We supply drone-racing clubs and schools with ready-to-fly craft, which their pilots crash and repair at the track. We want our own FPV racing quadcopter for the 7-inch class.

1. Volume is 300 a year. It should cost no more than 400 euros to make, bought parts included.
2. It takes the class propeller: 177.8 mm across, 5 mm bore, hub 7 mm thick. Each of the four lifts up to 25 N. Each needs 0.14 N m sustained and 0.30 N m in bursts, at up to 21,500 rpm. Blades must clear the craft at full lift.
3. It carries our pilots' six-cell pack: 22.2 V (25.2 V full), 350 g, 105 mm long, 35 to 37 mm wide, 50 mm high, with an XT60 connector. Pilots change it by hand, without tools.
4. Mass is at most 600 g without pack and propellers.
5. Without pack and propellers it fits a case bay 290 by 290 mm and 75 mm high.
6. Circuit boards, camera and radio modules must be guarded when the craft tumbles or hits a gate.
7. A broken arm or motor is replaced at the track with hand tools, without soldering and without opening that guard.
8. It uses a standard 14 mm camera, looking 35 to 50 degrees upward. The analogue picture goes out on 5.8 GHz at 25 mW, and control comes in on 2.4 GHz.
9. Red lights must be visible from above and keep their brightness as the pack sags.
10. It flies outdoors in dry weather, over dust and grass.
11. The maker is a small-series machine and electronics workshop. It stocks no carbon-fibre laminate and can't print rubbery plastics. There is no budget for moulds or dies.

The designer's answer:

**Where the blades let the guard stand**

Four propellers at 25 N give 100 N. The craft at its mass limit plus the pack is 0.95 kg, or 9.3 N, so full lift is about eleven times the weight. Thrust and crashes size the frame; carrying the pack does not.

The blade radius is 88.9 mm. I put each shaft 108.5 mm from both centre lines, which leaves 217 - 177.8 = 39 mm between tips. The outline is then about 260 by 257 mm. The case bay would let the shafts move out another 15 mm each way, but that lengthens the free arm from 97 to about 118 mm, and its bend grows with the cube, by 1.8 times. I stay at 108.5.

The guard is two upright plates along the craft, with the electronics between them. The speed controller is 41.6 mm wide. Plates standing outside it would have outer faces near y = 28, and there the rear blades sweep forward to x = -71, through the guard's tail. So I set the plates only 29 mm apart and cut a 57 mm window in each, open at the foot. The speed controller reaches into the windows and stops 0.7 mm short of the outer faces. Even so, the rear blades sweep close past each tail, which I cut back in a fork. They clear it by 2.9 mm at the hub's seat, and by 1.5 mm in plan at the horn above.

The pack could ride on top, but it would hide the lights and stand 50 mm above the guard. It goes underneath, on two rubber pads, in a 20 mm hook-and-loop strap that loops round the bottom plate. A small skid with fins 38 mm apart keeps it from sliding sideways. The price is that a loaded craft lands on its pack. Pierced cells can burn, so the strap must hold a hard shoe under the pack, which adds mass.

**Arms that break and come out**

A one-piece frame would be simplest, but one broken arm would scrap it. I use four separate arms between two 3 mm plates. Carbon laminate would be stiffest and isn't available. Of what is left, I compare phenolic laminate and aluminium. At equal weight the choice is 6 mm phenolic or about 3 mm aluminium. The weakest section is at the root's screw hole nearest the motor, where 20 - 3.4 = 16.6 mm of width remains. Aluminium takes a permanent set there at 276 MPa x 25 mm³ = 6.9 N m. The laminate, at about 100 MPa x 100 mm³, holds 10 N m and then breaks cleanly. A bent arm would lean its propeller towards the guard, so I take phenolic.

Full lift gives at most 25 N x 117 mm = 2.9 N m at that hole, or 29 MPa. The hole's edge about doubles that, still under 100 MPa; fatigue is to be tested. If the arm pivots on the top plate's edge, that screw holds 25 x 97 / 20.6 = 118 N, against a breaking load of at least 3.2 kN for a countersunk M3.

Arms aimed at the centre would run straight at the boards' mounting screws, on their 30.5 mm square. I turn them to 51.2 degrees, so each pair meets on the centre line ahead of or behind those screws. The roots lie 0.1 mm apart and bear on each other when one is knocked. Two M3 bolts in close 3.1 mm holes locate each arm, and a third screw runs on into the guard's foot. The root bolts' nuts are captive in the top plate. With three screws out, the arm slides away sideways and the guard stays shut. The arm is flat with plain holes, so one shape serves all four corners with two turned over. That helps the cost target.

**Guard and prints**

The guard plates are 6061-T6, laser-cut from 8 mm plate and faced to 7 mm. M3 threads run up into their feet, and 7 mm leaves 2 mm of metal on each side; 5 mm would leave 1 mm. The extra thickness costs 32 g over the pair. Both faces are chamfered alike, so one part serves left and right. Two turned aluminium spacers tie the plates together.

The camera nose, the antenna holder, the skid and the two cradles for the motor sockets have pockets and sloping seats. A 3,000 euro mould for any of them would add 10 euros a craft in the first year, so they are printed. A rubbery plastic would take knocks better; PETG is what this shop can print. Tabs on the nose and the holder key into the guard plates. The camera looks 44 degrees up. The angle is fixed, which saves a pivot that crashes would shift.

**Current from pack to propeller**

The motor is a bought 2808 outrunner of 1350 rpm/V, driving the propeller directly. It gives 60 / (2π x 1350) = 7.1 mN m per ampere, so 0.30 N m takes 42 A, its full rating, before friction and iron losses. At 21,500 rpm the back-EMF is 15.9 V, leaving 6.3 V of the nominal 22.2 V for losses. Its two 6 by 12 by 4 mm ball bearings are rated at about 290 N static each; a quarter of that, 72 N, may act along the shaft, against 25 N. The windings are open for cooling, which dry-weather use allows.

Four separate controllers on the arms would sit outside the guard, so I lay out one four-channel board inside it. In bursts the pack lead carries 4 x 42 = 168 A, against the XT60's 180 A peak. At 0.14 N m a propeller turns at about 14,700 rpm and takes 215 W. Four take 39 A at 22.2 V, or about 52 A at 75 percent efficiency, against a continuous 60 A.

Replacing a motor without soldering needs a plug in its three leads. The MR30 fits a notch in the guard plate, and a printed fork takes the pull. It is the weakest link: sustained torque puts 16 A r.m.s. through contacts rated 15 A, and bursts put 34 A through a 30 A peak rating.

The flight controller sits above the speed controller on the same four screws, on silicone grommets. The light board forms the roof and carries two red 12 V strips. Its step-down converter holds 12 V while the pack sags. The control antenna passes through both guard plates; the video antenna stands behind.

**Closing it up**

Nuts are pressed into the plates, then the arms are bolted between them. The cradles, boards, motor sockets and battery plug go on from above. The nose, holder, radios and light board form a roof, which is lowered on while both sides are open, so every small plug can be reached. The guard plates close over tabs and sockets and are screwed from below. Motors, tape, skid, pads and strap follow. A 2 mm key fits every M3 screw.

**Against the brief**

- Cost: not costed, so the 400 euros aren't shown to hold; parts, boards and labour must be priced for 300 a year before release. One arm shape, one guard plate shape and no moulds serve it.
- Propeller drive: the hub fits, with a 5 mm shaft and 27.8 - 20.8 = 7 mm between seat and nut. Missed on rated current. The burst torque takes the motor's whole rating, with no reserve for its own losses, so a motor rated above 42 A must replace it. The motor plugs run over theirs, by about 1 A sustained and 4 A in bursts. Their heat, the lift and the speed are to be tested. The plugs must be a larger type, rated above 16 A and 34 A, which adds mass; whether the guard plates' feet have room for its wider notch is still to be checked.
- Blade clearance: to be tested. I estimate that arm play and bending leave about 0.8 mm at the guard's tail. A struck blade throws splinters, so the shafts must move out after all; how far has to be worked out, as longer arms bend more.
- Pack: it fits. It has 1 to 3 mm of total side play between the fins and is changed by hand. The way round it takes about 210 of the strap's 250 mm, so the strap's grip is to be tested, with the hard shoe that isn't drawn yet.
- Mass: missed. Motors with nuts are 242 g, guard plates 113 g and arms about 120 g. I estimate 680 g in all, before wiring. Thinner guard plates must save part of the excess, at a cost in crash strength; their outer faces must stay where they are, or the speed controller would stick out. At 5 mm they save 32 g, so would the buyer accept about 650 g, plus wiring and what the other changes add?
- Case bay: met, at about 260 by 257 by 63 mm, as long as the shafts move out no more than 15 mm each way.
- Guard: boards, camera and radio modules lie inside it; crash strength is to be tested. Both antennas stick out. The speed controller's tail sits 1.3 mm above two bolt tips and can touch them when a crash flattens the grommets. A short there can start a fire, so a stiff insulating sheet must cover the tips.
- Track repairs: met, provided that spare motors come with their plugs already soldered on. The leads need new tape, and the screws new thread lock.
- Camera angle: met, at 44 degrees.
- Radio links: both fitted, with a 25 mW transmitter; range is to be tested.
- Lights: steady 12 V by design; visibility is to be tested.
- Weather: dry use only. Dust and grass in the open motors are to be tested.

There is no main switch or fuse. Pulling the pack's plug isolates everything. The pilot first disarms the motors by radio, as the plug sits between the rear blades; a lost signal must stop them too.

**Blades, motors, plugs and pack keep it grounded**

The model that follows has none of these changes yet. All of them hold up its release, and so does the buyer's answer on mass.

design.py (build123d, millimetres) builds the pieces and their assembly, and ends with product, the parts list, where each made piece names the folder of its shop programs. Its other words: bodies: what moves as one, the first standing still; joins: how the copies of a body hold; joints: a tree, each at 0 in the pose drawn; cables: drawn only; order: each copy with the way it comes from, and how far; show: about six seconds of the product at work; in_place: wound, tied or threaded where it sits; yearly: how many are made in a year; spec: the ratings, loads, sizes and flows of such a product; drives: what moves each axis; tools: tool points with their payload; balances: it walks, flies, swims or balances; tolerances: datums, sizes and fits that matter, by piece. Part 1 of 2:

FILE: design.py
"""The nose is +x."""
from math import cos, radians, sin, tan

from build123d import *


# Frame
MOTOR_AT = 108.5
ARM_ANGLE = 51.2  # to the long axis
ARM_W, ARM_T, PLATE_T = 20, 6, 3
PAD_W, PAD_NECK, PAD_SIDE, PAD_TIP = 39, 22, 10, 25  # the motor pad, measured from the shaft
ROOT_X, ROOT_GAP = 24.5, 0.05  # the roots lie 0.1 apart on the centre line
ROOT_TOE, ROOT_TOE_W, ROOT_INSTEP = 50, 8.5, 12  # with their toes they bear on each other whichever way an arm is knocked
ROOT_BOLTS, ROOT_HOLE = [(29, 4.6), (45, 4.6)], 3.1  # two M3 in close holes set each arm; a foot screw of the cage is its third
MOTOR_PCD, SHAFT_RELIEF = 19, 8  # motor foot: four M3 on a 19 mm circle
Z_BOTTOM = 14  # underside of the bottom plate
Z_ARM = Z_BOTTOM + PLATE_T
Z_PAD = Z_ARM + ARM_T
DECK = Z_PAD + PLATE_T  # upper face of the top plate: heights in the cage count from here
TOP_OUTLINE = [(-82.5, 22, 1), (-56, 28, 4), (-52, 33.2, 4), (-36, 33.2, 5), (-28, 26.5, 6), (26, 26.5, 6), (33, 33.2, 5)]  # x, y, radius
TOP_NOSE, TOP_CHEEK = 61, (53.5, 33.2, 6)
TOP_VENT = 16  # under the speed controller
BOTTOM_OUTLINE = [(50, 9, 4), (43, 29.5, 4), (12.5, 29.5, 2), (10, 27.5, 3)]  # notched for the strap
M3_CLEAR, M3_CORE, M3_SINK, M4_CLEAR, M4_CORE, NUT_HOLE = 3.4, 2.5, 6.8, 4.3, 3.3, 4.2

# Cage
CAGE_IN, SIDE_T = 14.5, 7
SIDE_MID, CAGE_OUT = CAGE_IN + SIDE_T / 2, CAGE_IN + SIDE_T
TAIL, CROWN, BROW = (-84.5, 35), (33.5, 37.2), (37.3, 36)
ROOF_SLOPE, FACE_SLOPE, FACE_L = 1.06, 46, 26.6  # the camera looks 44 degrees up
CHIN = (BROW[0] + FACE_L * cos(radians(FACE_SLOPE)), BROW[1] - FACE_L * sin(radians(FACE_SLOPE)))
TOE, HEEL = 57.5, -82.5
FORK = [(TAIL[0], 32.6, 0), (-69.8, 30.6, 4), (HEEL, 14.4, 2)]
WINDOW_X = 28.6
WINDOW = [(-WINDOW_X, 18.3, 3), (-25.3, 21.9, 3), (-4, 23, 0), (20.5, 22.4, 3), (WINDOW_X, 14.5, 3)]
CORNER_R, EDGE_BREAK = 2.2, 0.5
PLUG_X, PLUG_W, PLUG_H, PLUG_PITCH = 45, 11.6, 6, 3.5  # MR30 three-pole plug
SOCKET_OUT, CAP_FROM, CAP_TO, NOTCH_FIT = 0.8, 2.4, 8, 0.3
WAIST_L, WAIST_DEEP, COLLAR_L, PIN_D = 2, 1, 1, 2  # the socket's grip, just inside the cage, and its pins
FRONT_KEY, REAR_KEY = (42.2, 15.3, 10.6, 10.4), (-46.6, 15.8, 17.4, 11)  # openings for the prints' tabs: x, height, length, depth
SPACERS, SPACER_D, SPACER_TAP, SPACER_CHAMFER = [(26, 28), (-64, 27.8)], 7, 11, 0.4  # between the side plates
AERIAL_AT, SPARE_AT, AERIAL_HOLE = (-36, 27.3), (-57.3, 27.3), 3
FOOT_X, FOOT_TAP, FOOT_DRILL = [34, -34, -72], 9, 11  # M3 in the side plate's foot
SKID_BOLT = (-17, 7.5)

PRINT_FIT, LEAD_IN = 0.2, 0.5
PRINT_HALF = CAGE_IN - 0.1
LENS_DOWN, LENS_D = 16.5, 12.2  # from the brow
CAMERA_W, CAMERA_FRONT, CAMERA_BACK, CAMERA_SCREW, CAMERA_SEAT = 14, 6.6, 15.5, 9.9, 10.5  # nano camera with M2 side screws
CAMERA_PLUG_AT, CAMERA_PLUG = -4, (3.2, 5.5, 4)  # keyed, three poles at 1.25 pitch, half sunk in its back
SURROUND, GROOVE_W, GROOVE_D = (17, 23), 1.4, 0.6
NOSE_REAR, NOSE_SILL = 23.3, 10
HOLDER_REAR, HOLDER_FRONT, HOLDER_WALL, HOLDER_SILL, HOLDER_CHANNEL, CHEEK_T = -73, -37, 5, 10.4, 15, 2
CLIP_FRONT, CLIP_EDGE, CLIP_TOP = -66, -3.7, 35.2
SMA_H, SMA_TILT, SMA_D, SMA_FLATS = 22.6, 6, 6.35, 8  # SMA bulkhead jack, 1/4-36
SMA_PANEL, SMA_FLANGE = 3, 1.4
VTX_AT, VTX_W, VTX_T, VTX_PITCH = (-50, 19.6), 24, 1, 20  # 20 x 20 M2 pattern
VTX_CAN, VTX_UFL = (13, 13, 2), (-4, 9.5)  # its shield and its U.FL socket
RX_AT, RX_SIZE = (-57, 12), (18, 11, 3.2)
XT60_X, XT60_CAP, XT60_BODY, XT60_PITCH = -65, (8, 17.6, 9.2), (14, 15.6, 8.1), 7.2  # XT60 plug
SKID_X, SKID_TIP, SKID_IN, SKID_FIN, SKID_T = (-24, -9.5), -14.5, 19, 4, 3  # the fins flank a pack 35 to 37 wide
CRADLE_L, CRADLE_T, CRADLE_POST = 16.4, 1.6, (3, 5)  # the cradles of the motor sockets
SADDLE_X, SADDLE_L, SADDLE_WALL, SADDLE_RIB = -40.8, 3, 1.2, 2.2  # under the capacitor
BATTERY_PAD, PAD_T = [(4, 8.5, 1.5), (7, 8.5, 1), (7, 14, 2)], 4  # one quarter; a pad under each end of the pack, cut back round the bolt heads
PAD_X = (ROOT_BOLTS[0][0] + ROOT_BOLTS[1][0]) / 2

# Boards
STACK, STACK_HOLE, BOARD_T = 30.5, 4, 1.6  # 30.5 mm M3 stack pattern
NUT_D, NUT_H, GROMMET_D, GROMMET_LIP, SLEEVE_H = 5.6, 1.5, 6.2, 1.8, 3
WASHER = (3.2, 7, 0.5)  # ISO 7089 M3, under each stack screw's head
GROMMET_H = BOARD_T + 2 * GROMMET_LIP
ESC_Z = DECK + NUT_H + GROMMET_LIP
FC_Z = ESC_Z + GROMMET_H + SLEEVE_H
ESC_ENDS, ESC_END_Y = (24, -32), 10.2  # the long tail carries the battery pads and the shunt
ESC_OUTLINE = [(21.5, ESC_END_Y, 0.8), (21, 12.8, 1), (18.8, 13.6, 1), (18.8, 18.8, 3), (13.6, 18.8, 0.6), (12.6, 20.8, 0.6)]  # one quarter
PHASE_X, PHASE_Y = [2.05, 6.15, 10.25], 18.7  # motor pads
BATTERY_PADS, CAP_PINS = (-28.5, 5.3), (-16, 2.5)  # plus is on the right
CAP_D, CAP_L, CAP_AT = 10, 20, (-22.5, 14)
LANE, LANE_H, BATTERY_WIRE = 7.2, 8.9, 4.5  # the middle motor lead's way over the board; 12 AWG
RIBBON_ESC, RIBBON_FC = 23.4, 18.1  # mouths of the two JST-SH sockets
FC_L, FC_W, FC_EAR, FC_NOTCH = 37.4, 32.6, 3.45, 10.4
FC_PAD_Y, FC_PAD_PITCH = -14.5, 1.8
FC_RIGHT_PADS = ["LIGHT+", "LIGHT-", "TX3", "RX3", "5V", "LED", "CAM5V", "CAMGND", "CAMVID"]
FC_SOCKET_X, FC_SOCKET_H, VTX_SOCKET_Y, RX_SOCKET_Y = -15.7, 4.3, 4.7, -4.3  # upright JST-SH sockets of five and four poles, reached through the window
LIGHT_X, LIGHT_W, LIGHT_H = (-69, 25.5), 24, 33
LIGHT_PADS = [(-63.5, -8), (-63.5, -3.6)]  # plus, minus
STRIP_X, STRIP_Y, STRIP_L, STRIP_W, STRIP_T, STRIP_CUT = -17.5, 6.1, 74, 8, 0.3, 24.3
STRIP_RAIL = 2.8  # the strip's contacts, from its middle
STRIP_FEEDS = [(STRIP_X - STRIP_L / 2 - 2, y * STRIP_Y + k * STRIP_RAIL) for y in (-1, 1) for k in (-1, 1)]
LIGHT_PLUG_AT, LIGHT_PLUG = (-20, -12.4, 28.8), (20, 3.9, 6.9)  # the mated pair hangs under the board's edge

# Motor, 2808
BELL_D, RING_Z, RIM_Z, SEAT_Z, SHAFT_TOP = 33.2, (7.6, 16.5), 19.5, 20.8, 35.3
STATOR_D, STATOR_H, STATOR_Z, TEETH, TOOTH_W, YOKE_D, TUBE_D = 28, 8, 7.9, 12, 2, 16.6, 14
AIR_GAP, MAGNET_T, POLES = 0.2, 1.5, 14
MAGNET_R = STATOR_D / 2 + AIR_GAP
RING_R = MAGNET_R + MAGNET_T
BASE_D, BASE_T, SPOKE_Z = 25.5, 4.5, 18.4
BEARING, BEARING_Z = (6, 12, 4), (3.5, 12.9)
SHAFT_FOOT, PROP_D, THREAD_Z, PROP_NUT_Z = 2.1, 5, 27, 27.8  # M5 propeller shaft, for a hub 7 thick
SLEEVE_X = (-22.5, -11)
WIRE_D, WIRE_PITCH = 2.2, 2.25
TAPE_AT, TAPE_W, TAPE_T = -78.5, 19, 0.25
STRAP_W, STRAP_T, STRAP_Y, STRAP_X, STRAP_SKEW, STRAP_CURL = 20, 1.8, (-45, 36), 6, 12, 7.5
BUCKLE_AT, BUCKLE_WIRE = (-40.3, 9.5), 1.6
LAP_T, LAP_KNEE, LAP_SLOPE, STITCH_X, STITCH_L, STITCH_D = 1.3, 11.5, 39, 5.5, 2.2, 0.8  # the strap's sewn lap

CORNERS = {"front right": (1, -1), "rear right": (-1, -1), "rear left": (-1, 1), "front left": (1, 1)}
STANDING = (Align.CENTER, Align.CENTER, Align.MIN)
HANGING = (Align.CENTER, Align.CENTER, Align.MAX)
ARM_AXIS = Plane((MOTOR_AT, MOTOR_AT, 0), x_dir=(cos(radians(ARM_ANGLE)), sin(radians(ARM_ANGLE)), 0), z_dir=(0, 0, 1))
FACE = Plane((BROW[0] + LENS_DOWN * cos(radians(FACE_SLOPE)), 0, BROW[1] - LENS_DOWN * sin(radians(FACE_SLOPE))),
             x_dir=(cos(radians(FACE_SLOPE)), 0, -sin(radians(FACE_SLOPE))), z_dir=(-sin(radians(FACE_SLOPE)), 0, -cos(radians(FACE_SLOPE))))
SMA_AXIS = Plane((HOLDER_REAR + 0.6, 0, SMA_H), x_dir=(0, 1, 0), z_dir=(-cos(radians(SMA_TILT)), 0, sin(radians(SMA_TILT))))
LIGHT_SEAT = Location((0, 0, LIGHT_H), (0, -ROOF_SLOPE, 0))


def four(x, y):
    return [(sx * x, sy * y) for sx, sy in CORNERS.values()]


def pair(x, y):
    return [(x, -y), (x, y)]


def on_arm(x, y):
    """A place on the frame, measured along and across the front left arm from its shaft."""
    p = ARM_AXIS.to_local_coords(Vector(x, y, 0))
    return p.X, p.Y


def round_corners(face, corners):
    for x, y, radius in corners:
        if radius:
            face = face.fillet_2d(radius, [face.vertices().sort_by_distance((x, y, 0))[0]])
    return face


def rounded(corners):
    """A face through corners (x, y, radius)."""
    face = Face(Wire.make_polygon([(x, y, 0) for x, y, _ in corners]))
    return round_corners(face if face.normal_at().Z > 0 else Face(Wire.make_polygon([(x, y, 0) for x, y, _ in corners[::-1]])), corners)


def whole(quarter):
    """The corners of an outline that is symmetric both ways, from those of one quarter."""
    half = quarter + [(-x, y, r) for x, y, r in quarter[::-1]]
    return half + [(x, -y, r) for x, y, r in half[::-1]]


def turned(profile):
    """A solid of revolution about z through (radius, z)."""
    return Solid.revolve(Face(Wire.make_polygon([(r, 0, z) for r, z in profile])), 360, Axis.Z)


def ring(bore, outside, z0, z1):
    return turned([(bore / 2, z0), (outside / 2, z0), (outside / 2, z1), (bore / 2, z1)])


def fc_pad(name):
    return (FC_RIGHT_PADS.index(name) - (len(FC_RIGHT_PADS) - 1) / 2) * FC_PAD_PITCH, FC_PAD_Y


ARM_ROOT_HOLES, ARM_FOOT_HOLE = [on_arm(*bolt) for bolt in ROOT_BOLTS], on_arm(FOOT_X[0], SIDE_MID)
ROOT_HOLES = [hole for bolt in ROOT_BOLTS for hole in four(*bolt)]
MOTOR_HOLES = four(MOTOR_PCD / 2 * sin(radians(45)), MOTOR_PCD / 2 * sin(radians(45)))
STACK_HOLES = four(STACK / 2, STACK / 2)
FOOT_HOLES = four(FOOT_X[0], SIDE_MID) + pair(FOOT_X[2], SIDE_MID)


def make_arm():
    slope, half = tan(radians(ARM_ANGLE)), ARM_W / 2
    shift = half / sin(radians(ARM_ANGLE))
    instep = (MOTOR_AT + shift - (MOTOR_AT - ROOT_INSTEP) / slope, ROOT_INSTEP)
    inner = (ROOT_X, MOTOR_AT - (MOTOR_AT - shift - ROOT_X) * slope)
    flank = [(-PAD_NECK, half, 6), (-PAD_SIDE, PAD_W / 2, 2), (PAD_SIDE, PAD_W / 2, 2)]
    root = [(*on_arm(x, y), r) for x, y, r in ((*instep, 3), (ROOT_TOE, ROOT_TOE_W, 2), (ROOT_TOE, ROOT_GAP, 1), (ROOT_X, ROOT_GAP, 1), (*inner, 5))]
    with BuildPart() as arm:
        with BuildSketch():
            add(rounded(flank + [(PAD_TIP, 0, 4)] + [(x, -y, r) for x, y, r in flank[::-1]] + root))
        extrude(amount=ARM_T)
        with Locations(*ARM_ROOT_HOLES):
            Hole(ROOT_HOLE / 2)
        with Locations(ARM_FOOT_HOLE, *MOTOR_HOLES):
            Hole(M3_CLEAR / 2)
        Hole(SHAFT_RELIEF / 2)
    return arm.part


def make_top_plate():
    left = TOP_OUTLINE + [TOP_CHEEK]
    right = [(x, -y, r) for x, y, r in left]
    corners = left[::-1] + right
    edges = [Edge.make_line(a[:2], b[:2]) for a, b in zip(corners, corners[1:])]
    edges.append(Edge.make_three_point_arc(right[-1][:2], (TOP_NOSE, 0), left[-1][:2]))
    with BuildPart() as plate:
        with BuildSketch():
            add(round_corners(Face(Wire(edges)), corners))
            RectangleRounded(TOP_VENT, TOP_VENT, 3, mode=Mode.SUBTRACT)
        extrude(amount=PLATE_T)
        with Locations(*STACK_HOLES, *ROOT_HOLES):
            Hole(NUT_HOLE / 2)
        with Locations(*FOOT_HOLES):
            Hole(M3_CLEAR / 2)
    return plate.part


def make_bottom_plate():
    with BuildPart() as plate:
        with BuildSketch():
            add(rounded(whole(BOTTOM_OUTLINE)))
        extrude(amount=PLATE_T)
        with Locations(Plane.XY.rotated((180, 0, 0))):
            with Locations(*ROOT_HOLES):
                CounterSinkHole(ROOT_HOLE / 2, M3_SINK / 2, counter_sink_angle=90)
            with Locations(*four(FOOT_X[0], SIDE_MID)):
                CounterSinkHole(M3_CLEAR / 2, M3_SINK / 2, counter_sink_angle=90)
        with Locations(*pair(*SKID_BOLT), *STACK_HOLES):  # the skid's nuts, and a way for the key to each stack screw
            Hole(NUT_HOLE / 2)
    return plate.part


def side_outline():
    """y is the height above the top plate."""
    def notch(x):
        half, high = PLUG_W / 2 + NOTCH_FIT, PLUG_H + NOTCH_FIT
        return [(x - half, 0, 0), (x - half, high, CORNER_R), (x + half, high, CORNER_R), (x + half, 0, 0)]

    foot = [(HEEL, 0, 0), *notch(-PLUG_X), (-WINDOW_X, 0, 0), *WINDOW, (WINDOW_X, 0, 0), *notch(PLUG_X), (TOE, 0, 0)]
    with BuildSketch() as outline:
        add(rounded(foot + [(*p, 0) for p in (CHIN, BROW, CROWN, TAIL)] + FORK))
        for x, h, length, depth in (FRONT_KEY, REAR_KEY):
            with Locations((x, h)):
                RectangleRounded(length, depth, CORNER_R, mode=Mode.SUBTRACT)
    return outline.face()


def make_side_plate():
    """Lies flat. It is chamfered on both faces, so that it serves either side and leads the tabs, sockets and aerial in."""
    with BuildPart() as plate:
        extrude(side_outline(), SIDE_T, dir=(0, 0, 1))
        with Locations(*SPACERS):
            Hole(M4_CLEAR / 2)
        with Locations(AERIAL_AT, SPARE_AT):
            Hole(AERIAL_HOLE / 2)
        chamfer(plate.faces().filter_by(Axis.Z).edges(), EDGE_BREAK)
        with Locations(*[Plane((x, 0, SIDE_T / 2), z_dir=(0, 1, 0)) for x in FOOT_X]):
            Cylinder(3 / 2, FOOT_TAP, align=STANDING, mode=Mode.SUBTRACT)
            Cylinder(M3_CORE / 2, FOOT_DRILL, align=STANDING, mode=Mode.SUBTRACT)
    return plate.part


def make_cross_spacer():
    """Drilled through, M4 at both ends"""
    with BuildPart() as spacer:
        Cylinder(SPACER_D / 2, 2 * CAGE_IN, align=STANDING)
        chamfer(spacer.edges().filter_by(GeomType.CIRCLE), SPACER_CHAMFER)
        Hole(M4_CORE / 2)
        with Locations((0, 0, 0), (0, 0, 2 * CAGE_IN - SPACER_TAP)):
            Cylinder(4 / 2, SPACER_TAP, align=STANDING, mode=Mode.SUBTRACT)
    return spacer.part


def tab(key):
    x, h, length, depth = key
    return rounded([(x + sx * (length / 2 - PRINT_FIT), h + sy * (depth / 2 - PRINT_FIT), CORNER_R) for sx, sy in CORNERS.values()])


def light_slot(floor, mouth, way):
    """For the light board, from its floor out toward way; the upper lip is bevelled at the mouth."""
    high, out = BOARD_T + 1.5 * PRINT_FIT, mouth + way * 30
    profile = [(floor, 0), (out, 0), (out, high + LEAD_IN), (mouth, high + LEAD_IN), (mouth - way * 2 * LEAD_IN, high), (floor, high)]
    half = LIGHT_W / 2 + PRINT_FIT
    return LIGHT_SEAT * Solid.extrude(Face(Wire.make_polygon([(x, -half, z) for x, z in profile])), (0, 2 * half, 0))


def make_camera_nose():
    """Stands on its sloping face, as it is printed; z is the camera's axis, inward."""
    cage = FACE.location.inverse()
    side = Plane(cage * Plane.XZ.location)
    boss = SPACERS[0][0] - SPACER_D / 2 - 1.8
    outline = [(NOSE_REAR, CROWN[1] - 0.2), CROWN, BROW, CHIN, (TOE + 0.3, 12.5), (TOE + 0.5, 0.1), (TOE - 3, 0.1), (TOE - 4, NOSE_SILL),
               (FRONT_KEY[0] - 6.5, NOSE_SILL), (boss, 25), (boss, LIGHT_H - 2), (NOSE_REAR, LIGHT_H + 0.4)]
    with BuildPart() as nose:
        with BuildSketch(side):
            add(rounded([(*p, 0) for p in outline]))
        extrude(amount=PRINT_HALF, both=True)
        with BuildSketch(side):
            add(tab(FRONT_KEY))
        extrude(amount=CAGE_OUT - 1.2, both=True)
        chamfer([edge for end in (0, -1) for edge in nose.faces().sort_by(Axis.Y)[end].edges()], LEAD_IN)
        with BuildSketch(side):
            with Locations(Location(SPACERS[0], 180 - FACE_SLOPE)):
                bore = SPACER_D / 2 + PRINT_FIT
                Circle(bore)
                Polygon(*[(bore * x, bore * y) for x, y in ((0.7, 0.7), (0.36, 1.04), (-0.36, 1.04), (-0.7, 0.7))], align=None)  # a flat crown, which prints as a bridge
        extrude(amount=CAGE_IN, both=True, mode=Mode.SUBTRACT)
        add(cage * light_slot(LIGHT_X[1] + PRINT_FIT, NOSE_REAR, -1), mode=Mode.SUBTRACT)
        with BuildSketch():
            with Locations((-0.7, 0)):
                Rectangle(*SURROUND)
                Rectangle(SURROUND[0] - 2 * GROOVE_W, SURROUND[1] - 2 * GROOVE_W, mode=Mode.SUBTRACT)
            Circle(LENS_D / 2 + 1.1 + GROOVE_W)
            Circle(LENS_D / 2 + 1.1, mode=Mode.SUBTRACT)
        extrude(amount=GROOVE_D, mode=Mode.SUBTRACT)
        Hole(LENS_D / 2 + PRINT_FIT)
        with Locations((0, 0, CAMERA_FRONT)):
            Box(CAMERA_W + 2 * PRINT_FIT, CAMERA_W + PRINT_FIT, 30, align=STANDING, mode=Mode.SUBTRACT)
        with BuildSketch(Plane.XY.offset(CAMERA_BACK + 1)):  # the pocket widens behind the camera
            Rectangle(CAMERA_W + 2 * PRINT_FIT, CAMERA_W + PRINT_FIT)
        extrude(amount=4, taper=-15, mode=Mode.SUBTRACT)
        with Locations(*[Plane((0, s * CAGE_OUT, CAMERA_SCREW), z_dir=(0, s, 0)) for s in (1, -1)]):
            CounterBoreHole(1.15, 2.1, CAGE_OUT - CAMERA_SEAT, CAGE_OUT)
    return nose.part


def make_antenna_holder():
    """Carries the antenna jack, both radios, the battery plug and the light board's tail."""
    inner, cheek, top = HOLDER_REAR + HOLDER_WALL, PRINT_HALF - CHEEK_T, LIGHT_H - 1.3
    garage = XT60_X + XT60_CAP[0] / 2 + 3
    outline = [(HOLDER_REAR, 0), (garage, 0), (garage, HOLDER_SILL), (HOLDER_FRONT, HOLDER_SILL), (HOLDER_FRONT, VTX_AT[1] + 2),
               (HOLDER_FRONT - 6, top), (HOLDER_REAR, top)]
    with BuildPart() as holder:
        with BuildSketch(Plane.XZ):
            add(rounded([(*p, 0) for p in outline]))
            with Locations(SPACERS[1]):
                Circle(SPACER_D / 2 + 1.8)
        extrude(amount=PRINT_HALF, both=True)
        with BuildSketch(Plane.XZ):
            add(tab(REAR_KEY))
        extrude(amount=CAGE_OUT - 0.2, both=True)
        chamfer([edge for end in (0, -1) for edge in holder.faces().sort_by(Axis.Y)[end].edges()], LEAD_IN)
        with BuildSketch(Plane.YZ.offset(inner)):  # the channel, and the room over the transmitter's ledges
            with Locations((0, RX_AT[1])):
                Rectangle(HOLDER_CHANNEL, 30, align=(Align.CENTER, Align.MIN))
            with Locations((0, VTX_AT[1])):
                Rectangle(2 * cheek, 30, align=(Align.CENTER, Align.MIN))
        extrude(amount=40, mode=Mode.SUBTRACT)
        with Locations((RX_AT[0] + RX_SIZE[0] / 2 + 1, 0, 0)):
            Box(20, HOLDER_CHANNEL, RX_AT[1], align=(Align.MIN, Align.CENTER, Align.MIN), mode=Mode.SUBTRACT)
        with Locations((inner, 0, top)):  # the shelf under the light board
            Box(1.5, 2 * cheek, 2, align=(Align.MIN, Align.CENTER, Align.MAX))
        with Locations((HOLDER_REAR, CLIP_EDGE, top)):
            Box(CLIP_FRONT - HOLDER_REAR, PRINT_HALF - CLIP_EDGE, CLIP_TOP - top, align=Align.MIN)
        add(light_slot(LIGHT_X[0] - PRINT_FIT, CLIP_FRONT, 1), mode=Mode.SUBTRACT)
        with BuildSketch(Plane.XZ):
            with Locations(SPACERS[1]):
                Circle(SPACER_D / 2 + PRINT_FIT)
        extrude(amount=CAGE_IN, both=True, mode=Mode.SUBTRACT)
        x, y = XT60_CAP[0] / 2 + PRINT_FIT, XT60_CAP[1] / 2 + PRINT_FIT
        with BuildSketch():  # the plug's cap is trapped between a step behind, a taper in front and the top plate
            with Locations((XT60_X, 0)):
                Polygon((-x, -y), (x, -y), (x + 3, 2.5 - y), (x + 3, y - 2.5), (x, y), (-x, y), align=None)
                with Locations((-x, 0)):
                    Rectangle(2 * x, XT60_BODY[1] + 2 * PRINT_FIT)
        extrude(amount=XT60_CAP[2] + PRINT_FIT, mode=Mode.SUBTRACT)
        mouth = holder.edges().group_by(Axis.Z)[0].filter_by_position(Axis.X, HOLDER_REAR + 0.1, garage - 0.1).filter_by_position(Axis.Y, -cheek, cheek)
        chamfer(mouth, 2 * LEAD_IN)
        with Locations(SMA_AXIS):
            Cylinder(SMA_D / 2 + PRINT_FIT, 10, mode=Mode.SUBTRACT)
            Cylinder(5.2, 3, align=STANDING, mode=Mode.SUBTRACT)
        with BuildSketch(SMA_AXIS.offset(-SMA_PANEL)):  # keeps the jack from turning with the antenna
            RegularPolygon(SMA_FLATS / 2 + PRINT_FIT, 6, major_radius=False)
        extrude(amount=-2, mode=Mode.SUBTRACT)
        with Locations(*[(VTX_AT[0] + x, y, VTX_AT[1]) for x, y in four(VTX_PITCH / 2, VTX_PITCH / 2)]):
            Cylinder(0.85, 6.5, align=HANGING, mode=Mode.SUBTRACT)
        for s in (1, -1):  # the tapered recess in each tab
            mouths = [Plane.XZ.offset(s * (CAGE_OUT - deep)) * Pos(*REAR_KEY[:2]) * Face(Wire.make_polygon([(-a, -b), (a, -b), (c, b), (-c, b)]))
                      for deep, a, b, c in ((0.1, 7, 3.6, 3.6), (4, 5.4, 2.4, 2.4))]
            loft(mouths, mode=Mode.SUBTRACT)
    return holder.part


def make_front_cradle():
    """Drops over two root nuts. A fork at each end takes the waist of a motor socket, and the side plate's notch keeps the socket down"""
    (post, high), grow = CRADLE_POST, 2 * PRINT_FIT
    with BuildPart() as cradle:
        Box(CRADLE_L, 2 * PRINT_HALF, CRADLE_T, align=STANDING)
        with Locations(*pair(0, PRINT_HALF - post / 2)):
            Box(CRADLE_L, post, high, align=STANDING)
        for turn in (0, 180):
            with Locations(Location((0, 0, 0), (0, 0, turn)) * Location((0, CAGE_IN - WAIST_L + 0.1, 0))):
                Box(PLUG_W + grow, COLLAR_L + grow, high, align=(Align.CENTER, Align.MAX, Align.MIN), mode=Mode.SUBTRACT)
        waist, floor = PLUG_W / 2 - WAIST_DEEP + PRINT_FIT, WAIST_DEEP - PRINT_FIT
        fork = [(waist, floor, 1), (waist, high - 2 * LEAD_IN, 0), (waist + LEAD_IN, high, 0)]
        with BuildSketch(Plane.XZ):
            add(rounded(fork + [(-x, h, r) for x, h, r in fork[::-1]]))
        extrude(amount=CAGE_IN, both=True, mode=Mode.SUBTRACT)
        with Locations(Plane.XY.rotated((180, 0, 0))):
            with Locations(*pair(ROOT_BOLTS[1][0] - PLUG_X, ROOT_BOLTS[1][1])):
                CounterSinkHole(NUT_D / 2 + PRINT_FIT, NUT_D / 2 + 2 * PRINT_FIT, counter_sink_angle=90)
    return cradle.part


def make_rear_cradle():
    """The same, with a saddle for the capacitor on a rib between the battery leads"""
    x, h, seat = SADDLE_X + PLUG_X, CAP_AT[1], CAP_D / 2 + PRINT_FIT
    out, rib = seat + SADDLE_WALL, SADDLE_RIB / 2
    keel = h - out / sin(radians(45))
    half = [(rib, 0), (rib, keel + rib), (out, keel + out), (out, h - 1)]
    with BuildPart() as cradle:
        add(make_front_cradle())
        with BuildSketch(Plane.YZ.offset(x)):
            add(rounded([(y, z, 0) for y, z in half] + [(-y, z, 0) for y, z in half[::-1]]))
            with Locations((0, h)):
                Circle(seat, mode=Mode.SUBTRACT)
        extrude(amount=SADDLE_L / 2, both=True)
        with BuildSketch(Plane.XZ):
            Polygon((-CRADLE_L / 2, 0), (CRADLE_L / 2, 0), (x + SADDLE_L / 2, keel + rib), (x - SADDLE_L / 2, keel + rib), align=None)
        extrude(amount=rib, both=True)
    return cradle.part


def make_skid():
    """Hangs from z = 0. The fins taper to their tips, and so lead the pack in."""
    (rear, front), tip = SKID_X, -Z_BOTTOM - 1.3
    half = [(SKID_IN, -SKID_T, 1), (SKID_IN, tip + 4, 0), (SKID_IN + 1.5, tip, 0), (SKID_IN + SKID_FIN - 1, tip, 0), (SKID_IN + SKID_FIN, -SKID_T, 0), (SKID_IN + SKID_FIN, 0, 0)]
    with BuildPart() as skid:
        with BuildSketch(Plane.XZ):
            add(rounded([(rear, 0, 0), (front, 0, 0), (front, -10, 0), (SKID_TIP, tip, 2.5), (rear, -SKID_T, 0)]))
        extrude(amount=SKID_IN + SKID_FIN, both=True)
        with BuildSketch(Plane.YZ):
            add(rounded(half + [(-y, z, r) for y, z, r in half[::-1]]))
        extrude(amount=rear, mode=Mode.INTERSECT)
        with Locations(Plane((0, 0, -SKID_T), x_dir=(1, 0, 0), z_dir=(0, 0, -1))):
            with Locations(*pair(*SKID_BOLT)):
                CounterSinkHole(M3_CLEAR / 2, M3_SINK / 2, counter_sink_angle=90)
    return skid.part


def make_battery_pad():
    with BuildPart() as pad:
        with BuildSketch():
            add(rounded(whole(BATTERY_PAD)))
        extrude(amount=PAD_T)
    return pad.part


def make_speed_controller():
    with BuildPart() as board:
        with BuildSketch():
            left = [(ESC_ENDS[0], ESC_END_Y, 1), *ESC_OUTLINE, *[(-x, y, r) for x, y, r in ESC_OUTLINE[::-1]], (ESC_ENDS[1], ESC_END_Y, 1)]
            add(rounded(left + [(x, -y, r) for x, y, r in left[::-1]]))
        extrude(amount=BOARD_T)
        with Locations(*STACK_HOLES):
            Hole(STACK_HOLE / 2)
        with Locations(*pair(*CAP_PINS)):
            Hole(0.45)
    return board.part


def make_flight_controller():
    x, y, ear = FC_L / 2, FC_W / 2, STACK / 2 + FC_EAR
    quarter = [(x, ear, FC_EAR - 0.1), (STACK / 2 - FC_EAR, ear, 3), (STACK / 2 - FC_EAR, y - 2, 1), (FC_NOTCH - 1, y - 2, 1), (FC_NOTCH - 1, y, 0.5)]
    with BuildPart() as board:
        with BuildSketch():
            add(rounded(whole(quarter)))
        extrude(amount=BOARD_T)
        with Locations(*STACK_HOLES):
            Hole(STACK_HOLE / 2)
    return board.part


def make_light_board():
    with BuildPart() as board:
        with BuildSketch():
            with Locations((sum(LIGHT_X) / 2, 0)):
                RectangleRounded(LIGHT_X[1] - LIGHT_X[0], LIGHT_W, 1)
        extrude(amount=BOARD_T)
    return board.part


# Bought: the motor, piece by piece. Its foot is z = 0 and its leads leave toward -x.
def make_motor_base():
    (low, high), (bore, outside, width) = BEARING_Z, BEARING
    with BuildPart() as base:
        with BuildSketch():
            Circle(BASE_D / 2)
            with PolarLocations(BASE_D / 2 + 0.5, 4):
                Circle(4.6, mode=Mode.SUBTRACT)
        extrude(amount=BASE_T)
        Cylinder(TUBE_D / 2 + 0.6, STATOR_Z, align=STANDING)
        Cylinder(TUBE_D / 2, high + width, align=STANDING)
        step = outside / 2 - 0.9
        add(turned([(0, 0), (outside / 2, 0), (outside / 2, low + width), (step, low + width), (step, high), (outside / 2, high), (outside / 2, 20), (0, 20)]), mode=Mode.SUBTRACT)
        with Locations(*MOTOR_HOLES):
            Hole(3 / 2)
    return base.part


def make_motor_stator():
    with BuildPart() as stator:
        with BuildSketch(Plane.XY.offset(STATOR_Z)):
            Circle(STATOR_D / 2)
            Circle(STATOR_D / 2 - 0.7, mode=Mode.SUBTRACT)
            with PolarLocations(STATOR_D / 2, TEETH, 180 / TEETH):
                Rectangle(3, 1.6, mode=Mode.SUBTRACT)
            with PolarLocations(STATOR_D / 4, TEETH):
                Rectangle(STATOR_D / 2 - 0.6, TOOTH_W)
            Circle(YOKE_D / 2)
            Circle(TUBE_D / 2, mode=Mode.SUBTRACT)
        extrude(amount=STATOR_H)
    return stator.part


def make_motor_winding():
    first, pitch, turns, middle = YOKE_D / 2 + 0.15, 0.75, 6, STATOR_Z + STATOR_H / 2
    layers = [(first, turns * pitch - 0.2, 0.7)] + [(r := first + k * pitch, pitch - 0.2, min(r * tan(radians(180 / TEETH)) - TOOTH_W / 2 - 0.1, 1.9)) for k in range(turns)]
    with BuildPart() as coil:
        for start, length, build in layers:
            with BuildSketch(Plane.YZ.offset(start)):
                with Locations((0, middle)):
                    RectangleRounded(TOOTH_W + 2 * build, STATOR_H + 2 * build, build)
                    Rectangle(TOOTH_W, STATOR_H, mode=Mode.SUBTRACT)
            extrude(amount=length)
    with BuildPart() as winding:
        add(ring(YOKE_D + 0.5, YOKE_D + 1.2, STATOR_Z - 1.7, STATOR_Z - 0.5))  # the wires that cross from coil to coil
        with PolarLocations(0, TEETH):
            add(coil.part)
    return winding.part


def make_motor_ring():
    low, high, top = *RING_Z, STATOR_Z + STATOR_H
    with BuildPart() as steel:
        add(turned([(RING_R, low), (BELL_D / 2 - 0.2, low), (BELL_D / 2, low + 0.2), (BELL_D / 2, high), (RING_R, high), (RING_R, SPOKE_Z), (MAGNET_R, SPOKE_Z), (MAGNET_R, top), (RING_R, top)]))
    return steel.part


def make_motor_magnet():
    with BuildPart() as magnet:
        with BuildSketch(Plane.XZ):
            with Locations((MAGNET_R, STATOR_Z)):
                Rectangle(MAGNET_T, STATOR_H, align=Align.MIN)
        revolve(axis=Axis.Z, revolution_arc=0.82 * 360 / POLES)
    return magnet.part


def make_motor_cap():
    rim, low, hub = BELL_D / 2, RING_Z[1], BEARING_Z[1] + BEARING[2]
    with BuildPart() as cap:
        with BuildSketch():
            Circle(4.3)
            with PolarLocations(0, 5):
                Polygon((2, -2.2), (5, -1.2), (6.8, -1.3), (6.8, 1.3), (5, 1.2), (2, 2.2), align=None)
                Polygon((5, 0.35), (rim, 2.7), (rim, 3.5), (5, 1.2), align=None)
                Polygon((5, -1.2), (rim, -3.5), (rim, -2.7), (5, -0.35), align=None)
        extrude(amount=SEAT_Z)
        add(turned([(0, SPOKE_Z), (RING_R + 0.2, SPOKE_Z), (RING_R + 0.2, RIM_Z), (13.5, SEAT_Z - 0.6), (5.5, SEAT_Z - 0.3), (5, SEAT_Z), (0, SEAT_Z)]), mode=Mode.INTERSECT)
        add(turned([(RING_R, low), (rim, low), (rim, low + 0.9), (rim - 0.3, low + 1.1), (rim - 0.3, low + 1.5), (rim, low + 1.7), (rim, RIM_Z - 0.6), (rim - 0.5, RIM_Z), (RING_R, RIM_Z)]))
        add(ring(BEARING[0], 7.8, hub, SPOKE_Z))
        Cylinder(BEARING[0] / 2, RIM_Z, align=STANDING, mode=Mode.SUBTRACT)
        Hole(PROP_D / 2)
    return cap.part


def make_motor_shaft():
    r, m5 = BEARING[0] / 2, PROP_D / 2
    with BuildPart() as shaft:
        add(turned([(1.5, SHAFT_FOOT), (r, SHAFT_FOOT), (r, RIM_Z), (m5, RIM_Z), (m5, THREAD_Z - 1), (m5 - 0.4, THREAD_Z - 0.7), (m5, THREAD_Z), (m5, SHAFT_TOP - 0.4),
                    (m5 - 0.4, SHAFT_TOP), (1.1, SHAFT_TOP), (1.1, SHAFT_FOOT + 6), (1.5, SHAFT_FOOT + 6)]))
    return shaft.part


def make_ring(bore, outside, height):
    with BuildPart() as part:
        add(ring(bore, outside, 0, height))
    return part.part


def make_bearing_outer():
    bore, outside, width = BEARING
    with BuildPart() as race:
        land, shield = outside / 2 - 0.8, bore / 2 + 0.95
        add(turned([(outside / 2, 0), (outside / 2, width), (land, width), (land, width - 0.3), (shield, width - 0.3), (shield, 0.3), (land, 0.3), (land, 0)]))
    return race.part


def make_o_ring():
    with BuildPart() as o_ring:
        Torus(BEARING[0] / 2 + 0.5, 0.5)
    return o_ring.part


def make_shaft_screw():
    with BuildPart() as screw:
        add(turned([(0, -1.5), (3.6, -1.5), (4.1, -1), (4.1, 0), (1.5, 0), (1.5, 5), (0, 5)]))
        with BuildSketch(Plane.XY.offset(-1.5)):
            RegularPolygon(1, 6, major_radius=False)
        extrude(amount=1.3, mode=Mode.SUBTRACT)
    return screw.part


def make_lead_sleeve():
    with BuildPart() as sleeve:
        with BuildSketch(Plane.YZ.offset(SLEEVE_X[0])):
            with Locations((0, WIRE_D / 2 + 0.4)):
                SlotOverall(3 * WIRE_PITCH + 0.8, WIRE_D + 0.8)
                SlotOverall(3 * WIRE_PITCH + 0.1, WIRE_D + 0.1, mode=Mode.SUBTRACT)
        extrude(amount=SLEEVE_X[1] - SLEEVE_X[0])
    return sleeve.part


# Bought: plugs, radios and the rest. The motor plugs point along +y from the side plate's outer face.
def plug_section(width, height, y):
    return Plane.XZ.offset(-y) * rounded([(sx * width / 2, PLUG_H / 2 + sy * height / 2, min(CORNER_R, height / 2 - 0.3)) for sx, sy in CORNERS.values()])


def plug_pins(y):
    return [Plane.XZ.offset(-y) * Location((k * PLUG_PITCH, PLUG_H / 2)) for k in (-1, 0, 1)]


def make_motor_socket():
    """Shroud, waist and collar, with three pins in the shroud."""
    with BuildPart() as socket:
        extrude(plug_section(PLUG_W, PLUG_H, SOCKET_OUT), SIDE_T + SOCKET_OUT, dir=(0, -1, 0))
        extrude(plug_section(PLUG_W - 2 * WAIST_DEEP, PLUG_H - 2 * WAIST_DEEP, -SIDE_T), WAIST_L, dir=(0, -1, 0))
        extrude(plug_section(PLUG_W, PLUG_H, -SIDE_T - WAIST_L), COLLAR_L, dir=(0, -1, 0))
        extrude(plug_section(PLUG_W - 1.4, PLUG_H - 1.4, SOCKET_OUT), 5.5, dir=(0, -1, 0), mode=Mode.SUBTRACT)
        with Locations(*plug_pins(0)):
            Cylinder(PIN_D / 2, 5, align=STANDING)
    return socket.part


def make_motor_plug():
    """Its three sleeves grip the sprung pins"""
    with BuildPart() as plug:
        extrude(plug_section(PLUG_W - 1.6, PLUG_H - 1.6, SOCKET_OUT), 5, dir=(0, -1, 0))
        extrude(plug_section(PLUG_W, PLUG_H - 0.4, CAP_FROM), CAP_FROM - SOCKET_OUT, dir=(0, -1, 0))
        extrude(plug_section(PLUG_W - 1.6, PLUG_H - 2, CAP_FROM), 2.4, dir=(0, 1, 0))
        with Locations(*plug_pins(0.5)):
            Cylinder(PIN_D / 2 - 0.02, 5, align=STANDING, mode=Mode.SUBTRACT)
    return plug.part


def make_plug_cap():
    with BuildPart() as cap:
        extrude(plug_section(PLUG_W + 0.2, PLUG_H - 0.4, CAP_FROM), CAP_TO - CAP_FROM, dir=(0, 1, 0))
        extrude(plug_section(PLUG_W - 1.6, PLUG_H - 2, CAP_FROM), CAP_TO - CAP_FROM, dir=(0, 1, 0), mode=Mode.SUBTRACT)
        with BuildSketch(Plane.XY.offset(PLUG_H - 0.2)):  # three chevrons give the fingers a grip
            with Locations((0, (CAP_FROM + CAP_TO) / 2)):
                with GridLocations(0, 1.1, 1, 3):
                    Polygon((-3.3, 0.2), (0, -0.7), (3.3, 0.2), (3.3, 0.7), (0, -0.2), (-3.3, 0.7), align=None)
        extrude(amount=0.2)
    return cap.part


def make_battery_plug():
    """XT60: the square side is plus and lies to the right (-y); the chamfered side is minus."""
    length, width, height = XT60_BODY
    key = [(-width / 2, -height / 2, 0.5), (-width / 2, height / 2, 0.5), (width / 2 - 2.6, height / 2, 0), (width / 2, 1.5, 0), (width / 2, -1.5, 0), (width / 2 - 2.6, -height / 2, 0)]
    with BuildPart() as plug:
        Box(*XT60_CAP)
        with BuildSketch(Plane.YZ.offset(-XT60_CAP[0] / 2)):
            add(rounded(key))
        extrude(amount=-length + 1)
        with BuildSketch(Plane.YZ.offset(1 - XT60_CAP[0] / 2 - length)):
            add(rounded([(0.88 * y, 0.78 * z, 0) for y, z, _ in key]))
            with Locations(*[(y, 0) for _, y in pair(0, XT60_PITCH / 2)]):
                Circle(1.75, mode=Mode.SUBTRACT)
        extrude(amount=8, mode=Mode.SUBTRACT)
    return plug.part


def make_capacitor():
    (x, h), foot = CAP_AT, ESC_Z - DECK - 0.8
    with BuildPart() as capacitor:
        with Locations(Plane.YZ.offset(x - CAP_L)):
            with Locations((0, h)):
                Cylinder(CAP_D / 2, CAP_L, align=STANDING)
        fillet(capacitor.edges().filter_by(GeomType.CIRCLE), 0.6)
        for pin, y in pair(*CAP_PINS):  # the legs are bent down behind the flight controller
            with BuildLine():
                FilletPolyline((x - 1, y, h), (x + 2, y, h), (x + 2, y, foot + 5.5), (pin, y, foot + 5.5), (pin, y, foot), radius=0.8)
            with BuildSketch(Plane.YZ.offset(x - 1)):
                with Locations((y, h)):
                    Circle(0.3)
            sweep()
    return capacitor.part


def make_grommet():
    r, neck, top = GROMMET_D / 2, STACK_HOLE / 2, GROMMET_LIP + BOARD_T
    with BuildPart() as grommet:
        add(turned([(1.5, 0), (r - 0.4, 0), (r, 0.4), (r, GROMMET_LIP), (neck, GROMMET_LIP), (neck, top), (r, top), (r, GROMMET_H - 0.4), (r - 0.4, GROMMET_H), (1.5, GROMMET_H)]))
    return grommet.part


def make_camera():
    r = LENS_D / 2
    with BuildPart() as camera:
        add(turned([(0, 1.6), (r - 1.1, 1.6), (r - 1.1, 0.3), (r - 0.9, 0), (r - 0.3, 0), (r, 0.3), (r, 3.6), (4, 4.4), (4, CAMERA_FRONT), (0, CAMERA_FRONT)]))
        with Locations((0, 0, CAMERA_FRONT)):
            Box(CAMERA_W, CAMERA_W, CAMERA_BACK - CAMERA_FRONT, align=STANDING)
        with Locations(*[Plane((0, s * CAMERA_W / 2, CAMERA_SCREW), z_dir=(0, s, 0)) for s in (1, -1)]):
            Hole(1, 3)
        with Locations((CAMERA_PLUG_AT, 0, CAMERA_BACK)):
            Box(*CAMERA_PLUG, mode=Mode.SUBTRACT)
    return camera.part


def make_camera_plug():
    with BuildPart() as plug:
        Box(*CAMERA_PLUG)
        chamfer(plug.edges().filter_by(Axis.Z).group_by(Axis.X)[0], 0.6)
    return plug.part


def make_camera_lens():
    r = LENS_D / 2 - 1.1
    with BuildPart() as lens:
        add(turned([(0, 1.6), (r, 1.6), (r, 0.9), (2.6, 0.5), (2.4, 0.9), (1.6, 0.9), (1.4, 0.5), (0, 0.3)]))
    return lens.part


def make_video_transmitter():
    with BuildPart() as vtx:
        with BuildSketch():
            RectangleRounded(VTX_W, VTX_W, 2)
        extrude(amount=VTX_T)
        with Locations((1, 0, VTX_T)):
            Box(*VTX_CAN, align=STANDING)
        with Locations((*VTX_UFL, VTX_T)):
            Cylinder(1, 1.3, align=STANDING)
        with Locations(*four(VTX_PITCH / 2, VTX_PITCH / 2)):
            Hole(1.15)
    return vtx.part


def make_receiver():
    with BuildPart() as receiver:
        Box(*RX_SIZE, align=STANDING)
        fillet(receiver.edges().filter_by(Axis.X), 0.8)
    return receiver.part


def make_antenna_jack():
    with BuildPart() as jack:
        add(turned([(0, -7.5), (1.1, -7.5), (1.1, -SMA_PANEL), (SMA_D / 2, -SMA_PANEL), (SMA_D / 2, 7), (0, 7)]))
        with BuildSketch(Plane.XY.offset(-SMA_PANEL)):
            RegularPolygon(SMA_FLATS / 2, 6, major_radius=False)
        extrude(amount=-SMA_FLANGE)
    return jack.part


def make_jack_nut():
    with BuildPart() as nut:
        with BuildSketch():
            RegularPolygon(SMA_FLATS / 2, 6, major_radius=False)
            Circle(SMA_D / 2, mode=Mode.SUBTRACT)
        extrude(amount=1.8)
    return nut.part


def make_video_antenna():
    with BuildPart() as antenna:
        add(turned([(SMA_D / 2, 2), (4.6, 2), (4.8, 6), (6.9, 13), (7.3, 21), (7.1, 21.2), (7.4, 21.4), (7.4, 22), (6.9, 22.6), (0, 22.6), (0, 7), (SMA_D / 2, 7)]))
    return antenna.part


def make_receiver_antenna():
    half = [(2.2, 0), (2.2, 4), (1.8, 6), (1.8, PRINT_HALF), (1.4, PRINT_HALF), (1.4, 27), (1.2, 27.3), (1.2, 29.6), (0.9, 30), (0, 30)]
    with BuildPart() as antenna:
        add(turned([(r, -z) for r, z in half[:0:-1]] + half[1:]))
    return antenna.part


def make_light_strip():
    with BuildPart() as strip:
        Box(STRIP_L, STRIP_W, STRIP_T, align=STANDING)
    return strip.part


def make_light_bar():
    with BuildPart() as bar:
        with BuildSketch(Plane.YZ):
            Ellipse(1.5, 1.3)
            Rectangle(4, 2, align=(Align.CENTER, Align.MAX), mode=Mode.SUBTRACT)
        extrude(amount=STRIP_L / 2 - 0.4, both=True)
    return bar.part


def make_strip_pad():
    with BuildPart() as pad:
        with BuildSketch():
            SlotOverall(4, 1.3)
        extrude(amount=0.1)
    return pad.part


def make_light_plug():
    with BuildPart() as plug:
        Box(*LIGHT_PLUG)
        chamfer(plug.edges().filter_by(Axis.X), 0.4)
    return plug.part


def make_tape():
    def hull(grow):
        half, crown = ARM_W / 2 + grow, 1.5 * WIRE_PITCH - 0.5
        return rounded([(-half, -grow, grow), (half, -grow, grow), (half, ARM_T + grow, 0), (crown, ARM_T + WIRE_D + 0.1 + grow, 4), (-crown, ARM_T + WIRE_D + 0.1 + grow, 4), (-half, ARM_T + grow, 0)])

    with BuildPart() as tape:
        with BuildSketch(Plane.YZ):
            add(hull(TAPE_T))
            add(hull(0), mode=Mode.SUBTRACT)
        extrude(amount=TAPE_W / 2, both=True)
    return tape.part

def make_strap():
    (right, left), high = STRAP_Y, Z_ARM + STRAP_T
    loop = rounded([(right, 0, 5), (16, 0, 20), (left, STRAP_CURL, 6), (left, high, 6), (right, high, 11)])
    with BuildPart() as strap:
        with BuildSketch(Plane.YZ):
            add(loop)
            lap_end = (right - LAP_T + 7.8 * sin(radians(LAP_SLOPE)), LAP_KNEE + 7.8 * cos(radians(LAP_SLOPE)))
            add(rounded([(right - LAP_T, 2.5, 0.6), (right + 3, 2.5, 0), (right + 7, high - 2.5, 0), (*lap_end, 0.5), (right - LAP_T, LAP_KNEE, 6)]))  # the sewn lap
            add(Face(loop.outer_wire().offset_2d(-STRAP_T)), mode=Mode.SUBTRACT)
            with Locations(BUCKLE_AT):
                Circle(3.2)
                Circle(BUCKLE_WIRE / 2 + 0.05, mode=Mode.SUBTRACT)
        extrude(amount=STRAP_W / 2, both=True)
    return strap.part


def make_stitch():
    """Lies along z, and stands out toward -y."""
    with BuildPart() as stitch:
        Box(STITCH_D, STITCH_D / 2, STITCH_L, align=(Align.CENTER, Align.MAX, Align.CENTER))
        fillet(stitch.edges().group_by(Axis.Y)[0], 0.3)
    return stitch.part


def make_buckle():
    with BuildPart() as buckle:
        with BuildLine():
            add(rounded([(x, y, 2.2) for x, y in ((-12.3, 0), (12.3, 0), (12.3, 7), (-12.3, 7))]).outer_wire())
        with BuildSketch(Plane.YZ):
            Circle(BUCKLE_WIRE / 2)
        sweep()
    return buckle.part


# Bought: fasteners. A screw's origin is under its head, or at the top of a countersunk one, and it points to -z.
def make_screw(d, length, head, key):
    """head: (radius, z) from the shank to the crown; key: the hexagon socket across flats."""
    with BuildPart() as screw:
        add(turned([(0, -length), (0.38 * d, -length), (d / 2, 0.12 * d - length), *head, (0, head[-1][1])]))
        with BuildSketch(Plane.XY.offset(head[-1][1])):
            RegularPolygon(key / 2, 6, major_radius=False)
        extrude(amount=-0.35 * d, mode=Mode.SUBTRACT)
    return screw.part


def make_button_screw(d, length):
    dome = [(0.5, 0), (0.95, 0), (0.95, 0.08), (0.87, 0.22), (0.74, 0.36), (0.58, 0.47), (0.41, 0.55)]
    return make_screw(d, length, [(r * d, z * d) for r, z in dome], {3: 2, 4: 2.5}[d])


def make_countersunk_screw(length):
    return make_screw(3, length, [(1.5, -1.86), (3.36, 0)], 2)


def make_cap_screw(length):
    return make_screw(2, length, [(1, 0), (1.9, 0), (1.9, 1.8), (1.75, 2)], 1.5)


def make_tapping_screw():
    return make_screw(2.2, 6.5, [(1.1, 0), (2, 0), (2, 0.8), (1.3, 1.6)], 1.5)


def make_captive_nut():
    """The knurl, 4.7 over its teeth, broaches its own way into the laminate; it is drawn as a plain tight shank"""
    shank = NUT_HOLE / 2 + 0.04
    with BuildPart() as nut:
        add(turned([(1.5, -NUT_H), (shank - 0.2, -NUT_H), (shank, 0.2 - NUT_H), (shank, 0), (NUT_D / 2, 0), (NUT_D / 2, NUT_H), (1.5, NUT_H)]))
    return nut.part


def make_lock_nut(d, flats, hexagon, height, flange=0):
    with BuildPart() as nut:
        with BuildSketch():
            RegularPolygon(flats / 2, 6, major_radius=False)
        extrude(amount=hexagon)
        collar = 0.475 * flats
        add(turned([(0, 0), (collar, 0), (collar, height - 0.7), (collar - 0.6, height), (d / 2 + 0.4, height), (d / 2 + 0.3, height - 0.4), (0, height - 0.4)]))
        if flange:
            add(turned([(0, 0), (flange / 2, 0), (flange / 2, 0.8), (flats / 2, 1.9), (0, 1.9)]))
        Hole(d / 2)
    return nut.part


# Places
ON_DECK = Location((0, 0, DECK))
FLIP = Location((0, 0, 0), (180, 0, 0))
MOTORS = [Location((sx * MOTOR_AT, sy * MOTOR_AT, Z_PAD), (0, 0, sy * (ARM_ANGLE if sx > 0 else 180 - ARM_ANGLE))) for sx, sy in CORNERS.values()]
ARMS = [m * (Location((0, 0, -ARM_T)) if sx == sy else FLIP) for m, (sx, sy) in zip(MOTORS, CORNERS.values())]  # one shape, two turned over
ROTORS = [Location(m.position, (0, 0, turn)) for m, turn in zip(MOTORS, (30, 20, 50, 10))]
PLUGS = [Location((sx * PLUG_X, sy * CAGE_OUT, DECK), (0, 0, 90 - 90 * sy)) for sx, sy in CORNERS.values()]
NOSE = ON_DECK * FACE.location
SMA = ON_DECK * SMA_AXIS.location
LIGHT = ON_DECK * LIGHT_SEAT
STRIPS = [LIGHT * Location((x, y, BOARD_T)) for x, y in pair(STRIP_X, STRIP_Y)]
STRIP_PADS = [(x, y) for x in (-STRIP_L / 2 + 2, -STRIP_CUT / 2, STRIP_CUT / 2, STRIP_L / 2 - 2) for y in (-STRIP_RAIL, STRIP_RAIL)]
STRAP = Location((STRAP_X, 0, 0), (0, 0, STRAP_SKEW))
STITCHES = [STRAP * Location((x, STRAP_Y[0] - LAP_T, LAP_KNEE), (-slope, 0, 0)) * Location((0, 0, along))
            for x in (-STITCH_X, STITCH_X) for slope, along in ((0, -6.5), (0, -3.4), (LAP_SLOPE, 3.3), (LAP_SLOPE, 6.1))]

if __name__ == "__main__":
    def at(piece, places):
        return [place * piece for place in places]

    def level(points, z, turn=Location()):
        return [Location((x, y, z)) * turn for x, y in points]

    def each(places, offsets):
        return [place * offset for place in places for offset in offsets]

    def up(z):
        return [Location((0, 0, z))]

    def around(count):
        return [Location((0, 0, 0), (0, 0, 360 * k / count)) for k in range(count)]

    across = Location((0, 0, 0), (90, 0, 0))  # z toward the right side
    outward = {-1: across, 1: Location((0, 0, 0), (-90, 0, 0))}
    bearings = up(BEARING_Z[0]) + up(BEARING_Z[1])
    assembly = Compound(children=[
        Location((0, 0, Z_BOTTOM)) * make_bottom_plate(),  # Bottom plate-1
        *at(make_arm(), ARMS),  # Arm
        Location((0, 0, Z_PAD)) * make_top_plate(),  # Top plate-1
        *at(make_captive_nut(), level(STACK_HOLES + ROOT_HOLES, DECK) + level(pair(*SKID_BOLT), Z_ARM)),  # Captive nut
        *at(make_countersunk_screw(14), level(ROOT_HOLES, Z_BOTTOM, FLIP)),  # Root bolt with thread lock
        *at(make_countersunk_screw(20), level(FOOT_HOLES[:4], Z_BOTTOM, FLIP)),  # Arm bolt with thread lock
        *at(make_button_screw(3, 10), level(FOOT_HOLES[4:], Z_PAD, FLIP)),  # Tail screw with thread lock
        *at(make_side_plate(), [Location((0, y, DECK)) * across for y in (-CAGE_IN, CAGE_OUT)]),  # Side plate
        *at(make_cross_spacer(), [Location((x, CAGE_IN, DECK + h)) * across for x, h in SPACERS]),  # Cross spacer
        *at(make_button_screw(4, 16), [Location((x, s * CAGE_OUT, DECK + h)) * outward[s] for s in (-1, 1) for x, h in SPACERS]),  # Cage screw with thread lock
        NOSE * make_camera_nose(),  # Camera nose-1
        NOSE * make_camera(),  # Camera-1
        NOSE * make_camera_lens(),  # Camera lens-1
        NOSE * Location((CAMERA_PLUG_AT, 0, CAMERA_BACK)) * make_camera_plug(),  # Camera plug-1
        *at(make_cap_screw(6), [NOSE * Location((0, s * CAMERA_SEAT, CAMERA_SCREW)) * outward[s] for s in (1, -1)]),  # Camera screw
        ON_DECK * make_antenna_holder(),  # Antenna holder-1
        Location((VTX_AT[0], 0, DECK + VTX_AT[1])) * make_video_transmitter(),  # Video transmitter-1
        *at(make_tapping_screw(), level([(VTX_AT[0] + x, y) for x, y in four(VTX_PITCH / 2, VTX_PITCH / 2)], DECK + VTX_AT[1] + VTX_T)),  # Transmitter screw
        Location((RX_AT[0], 0, DECK + RX_AT[1])) * make_receiver(),  # Receiver-1
        Location((AERIAL_AT[0], 0, DECK + AERIAL_AT[1])) * across * make_receiver_antenna(),  # Receiver antenna-1
        SMA * make_antenna_jack(),  # Antenna jack-1
        SMA * make_jack_nut(),  # Jack nut-1
        SMA * make_video_antenna(),  # Video antenna-1
        LIGHT * make_light_board(),  # Light board-1
        *at(make_light_strip(), STRIPS),  # Strip backing
        *at(make_light_bar(), each(STRIPS, up(STRIP_T))),  # LED bar
        *at(make_strip_pad(), each(STRIPS, level(STRIP_PADS, STRIP_T))),  # Strip pad
        ON_DECK * Location(LIGHT_PLUG_AT) * make_light_plug(),  # Light plug-1
        *at(make_ring(*WASHER), level(STACK_HOLES, Z_PAD - WASHER[2])),  # Stack washer
        *at(make_button_screw(3, 25), level(STACK_HOLES, Z_PAD - WASHER[2], FLIP)),  # Stack screw
        *at(make_grommet(), level(STACK_HOLES, ESC_Z - GROMMET_LIP) + level(STACK_HOLES, FC_Z - GROMMET_LIP)),  # Grommet
        *at(make_ring(3.2, 5.6, SLEEVE_H), level(STACK_HOLES, FC_Z - GROMMET_LIP - SLEEVE_H)),  # Stack spacer
        *at(make_lock_nut(3, 5.5, 2.4, 4), level(STACK_HOLES, FC_Z - GROMMET_LIP + GROMMET_H)),  # Stack nut
        Location((0, 0, ESC_Z)) * make_speed_controller(),  # Speed controller-1
        Location((0, 0, FC_Z)) * make_flight_controller(),  # Flight controller-1
        ON_DECK * make_capacitor(),  # Capacitor-1
        Location((PLUG_X, 0, DECK)) * make_front_cradle(),  # Front cradle-1
        Location((-PLUG_X, 0, DECK)) * make_rear_cradle(),  # Rear cradle-1
        Location((XT60_X, 0, DECK + XT60_CAP[2] / 2)) * make_battery_plug(),  # Battery plug-1
        *at(make_motor_socket(), PLUGS),  # Motor socket
        *at(make_motor_plug(), PLUGS),  # Motor plug
        *at(make_plug_cap(), PLUGS),  # Plug cap
        *at(make_motor_base(), MOTORS),  # Motor base
        *at(make_motor_stator(), MOTORS),  # Motor stator
        *at(make_motor_winding(), MOTORS),  # Motor winding
        *at(make_lead_sleeve(), MOTORS),  # Lead sleeve
        *at(make_bearing_outer(), each(MOTORS, bearings)),  # Bearing outer ring
        *at(make_ring(BEARING[0], BEARING[0] + 1.8, BEARING[2]), each(ROTORS, bearings)),  # Bearing inner ring
        *at(make_motor_shaft(), ROTORS),  # Motor shaft
        *at(make_motor_cap(), ROTORS),  # Motor cap
        *at(make_motor_ring(), ROTORS),  # Motor rotor
        *at(make_motor_magnet(), each(ROTORS, around(POLES))),  # Motor magnet
        *at(make_ring(BEARING[0], BEARING[0] + 1.8, 0.4), each(ROTORS, up(BEARING_Z[0] - 0.4))),  # Shaft washer
        *at(make_o_ring(), each(ROTORS, up(SHAFT_FOOT + 0.5))),  # Shaft damper
        *at(make_shaft_screw(), each(ROTORS, up(SHAFT_FOOT))),  # Shaft screw
        *at(make_lock_nut(PROP_D, 8, 4.8, SHAFT_TOP - PROP_NUT_Z, 11.6), each(ROTORS, up(PROP_NUT_Z))),  # Prop nut
        *at(make_button_screw(3, 10), each(MOTORS, level(MOTOR_HOLES, -ARM_T, FLIP))),  # Motor screw with thread lock
        *at(make_tape(), each(MOTORS, [Location((TAPE_AT, 0, -ARM_T))])),  # Tape
        Location((0, 0, Z_BOTTOM)) * make_skid(),  # Skid-1
        *at(make_countersunk_screw(8), level(pair(*SKID_BOLT), Z_BOTTOM - SKID_T, FLIP)),  # Skid screw with nylon patch
        *at(make_battery_pad(), level([(PAD_X, 0), (-PAD_X, 0)], Z_BOTTOM - PAD_T)),  # Battery pad
        STRAP * make_strap(),  # Strap-1
        *at(make_stitch(), STITCHES),  # Strap stitch
        STRAP * Location((0, *BUCKLE_AT), (-25, 0, 0)) * make_buckle(),  # Buckle-1
    ])


# Wiring: places as (x, y, height above the top plate), each with the way that the wire runs there
ESC_TOP, FC_TOP = ESC_Z + BOARD_T - DECK, FC_Z + BOARD_T - DECK


def wire(d, colour, *points):
    return {"d": d, "finish": "black rubber" if colour == "black" else f"{colour} plastic", "through": [["frame", [x, y, DECK + h], list(way)] for x, y, h, way in points]}
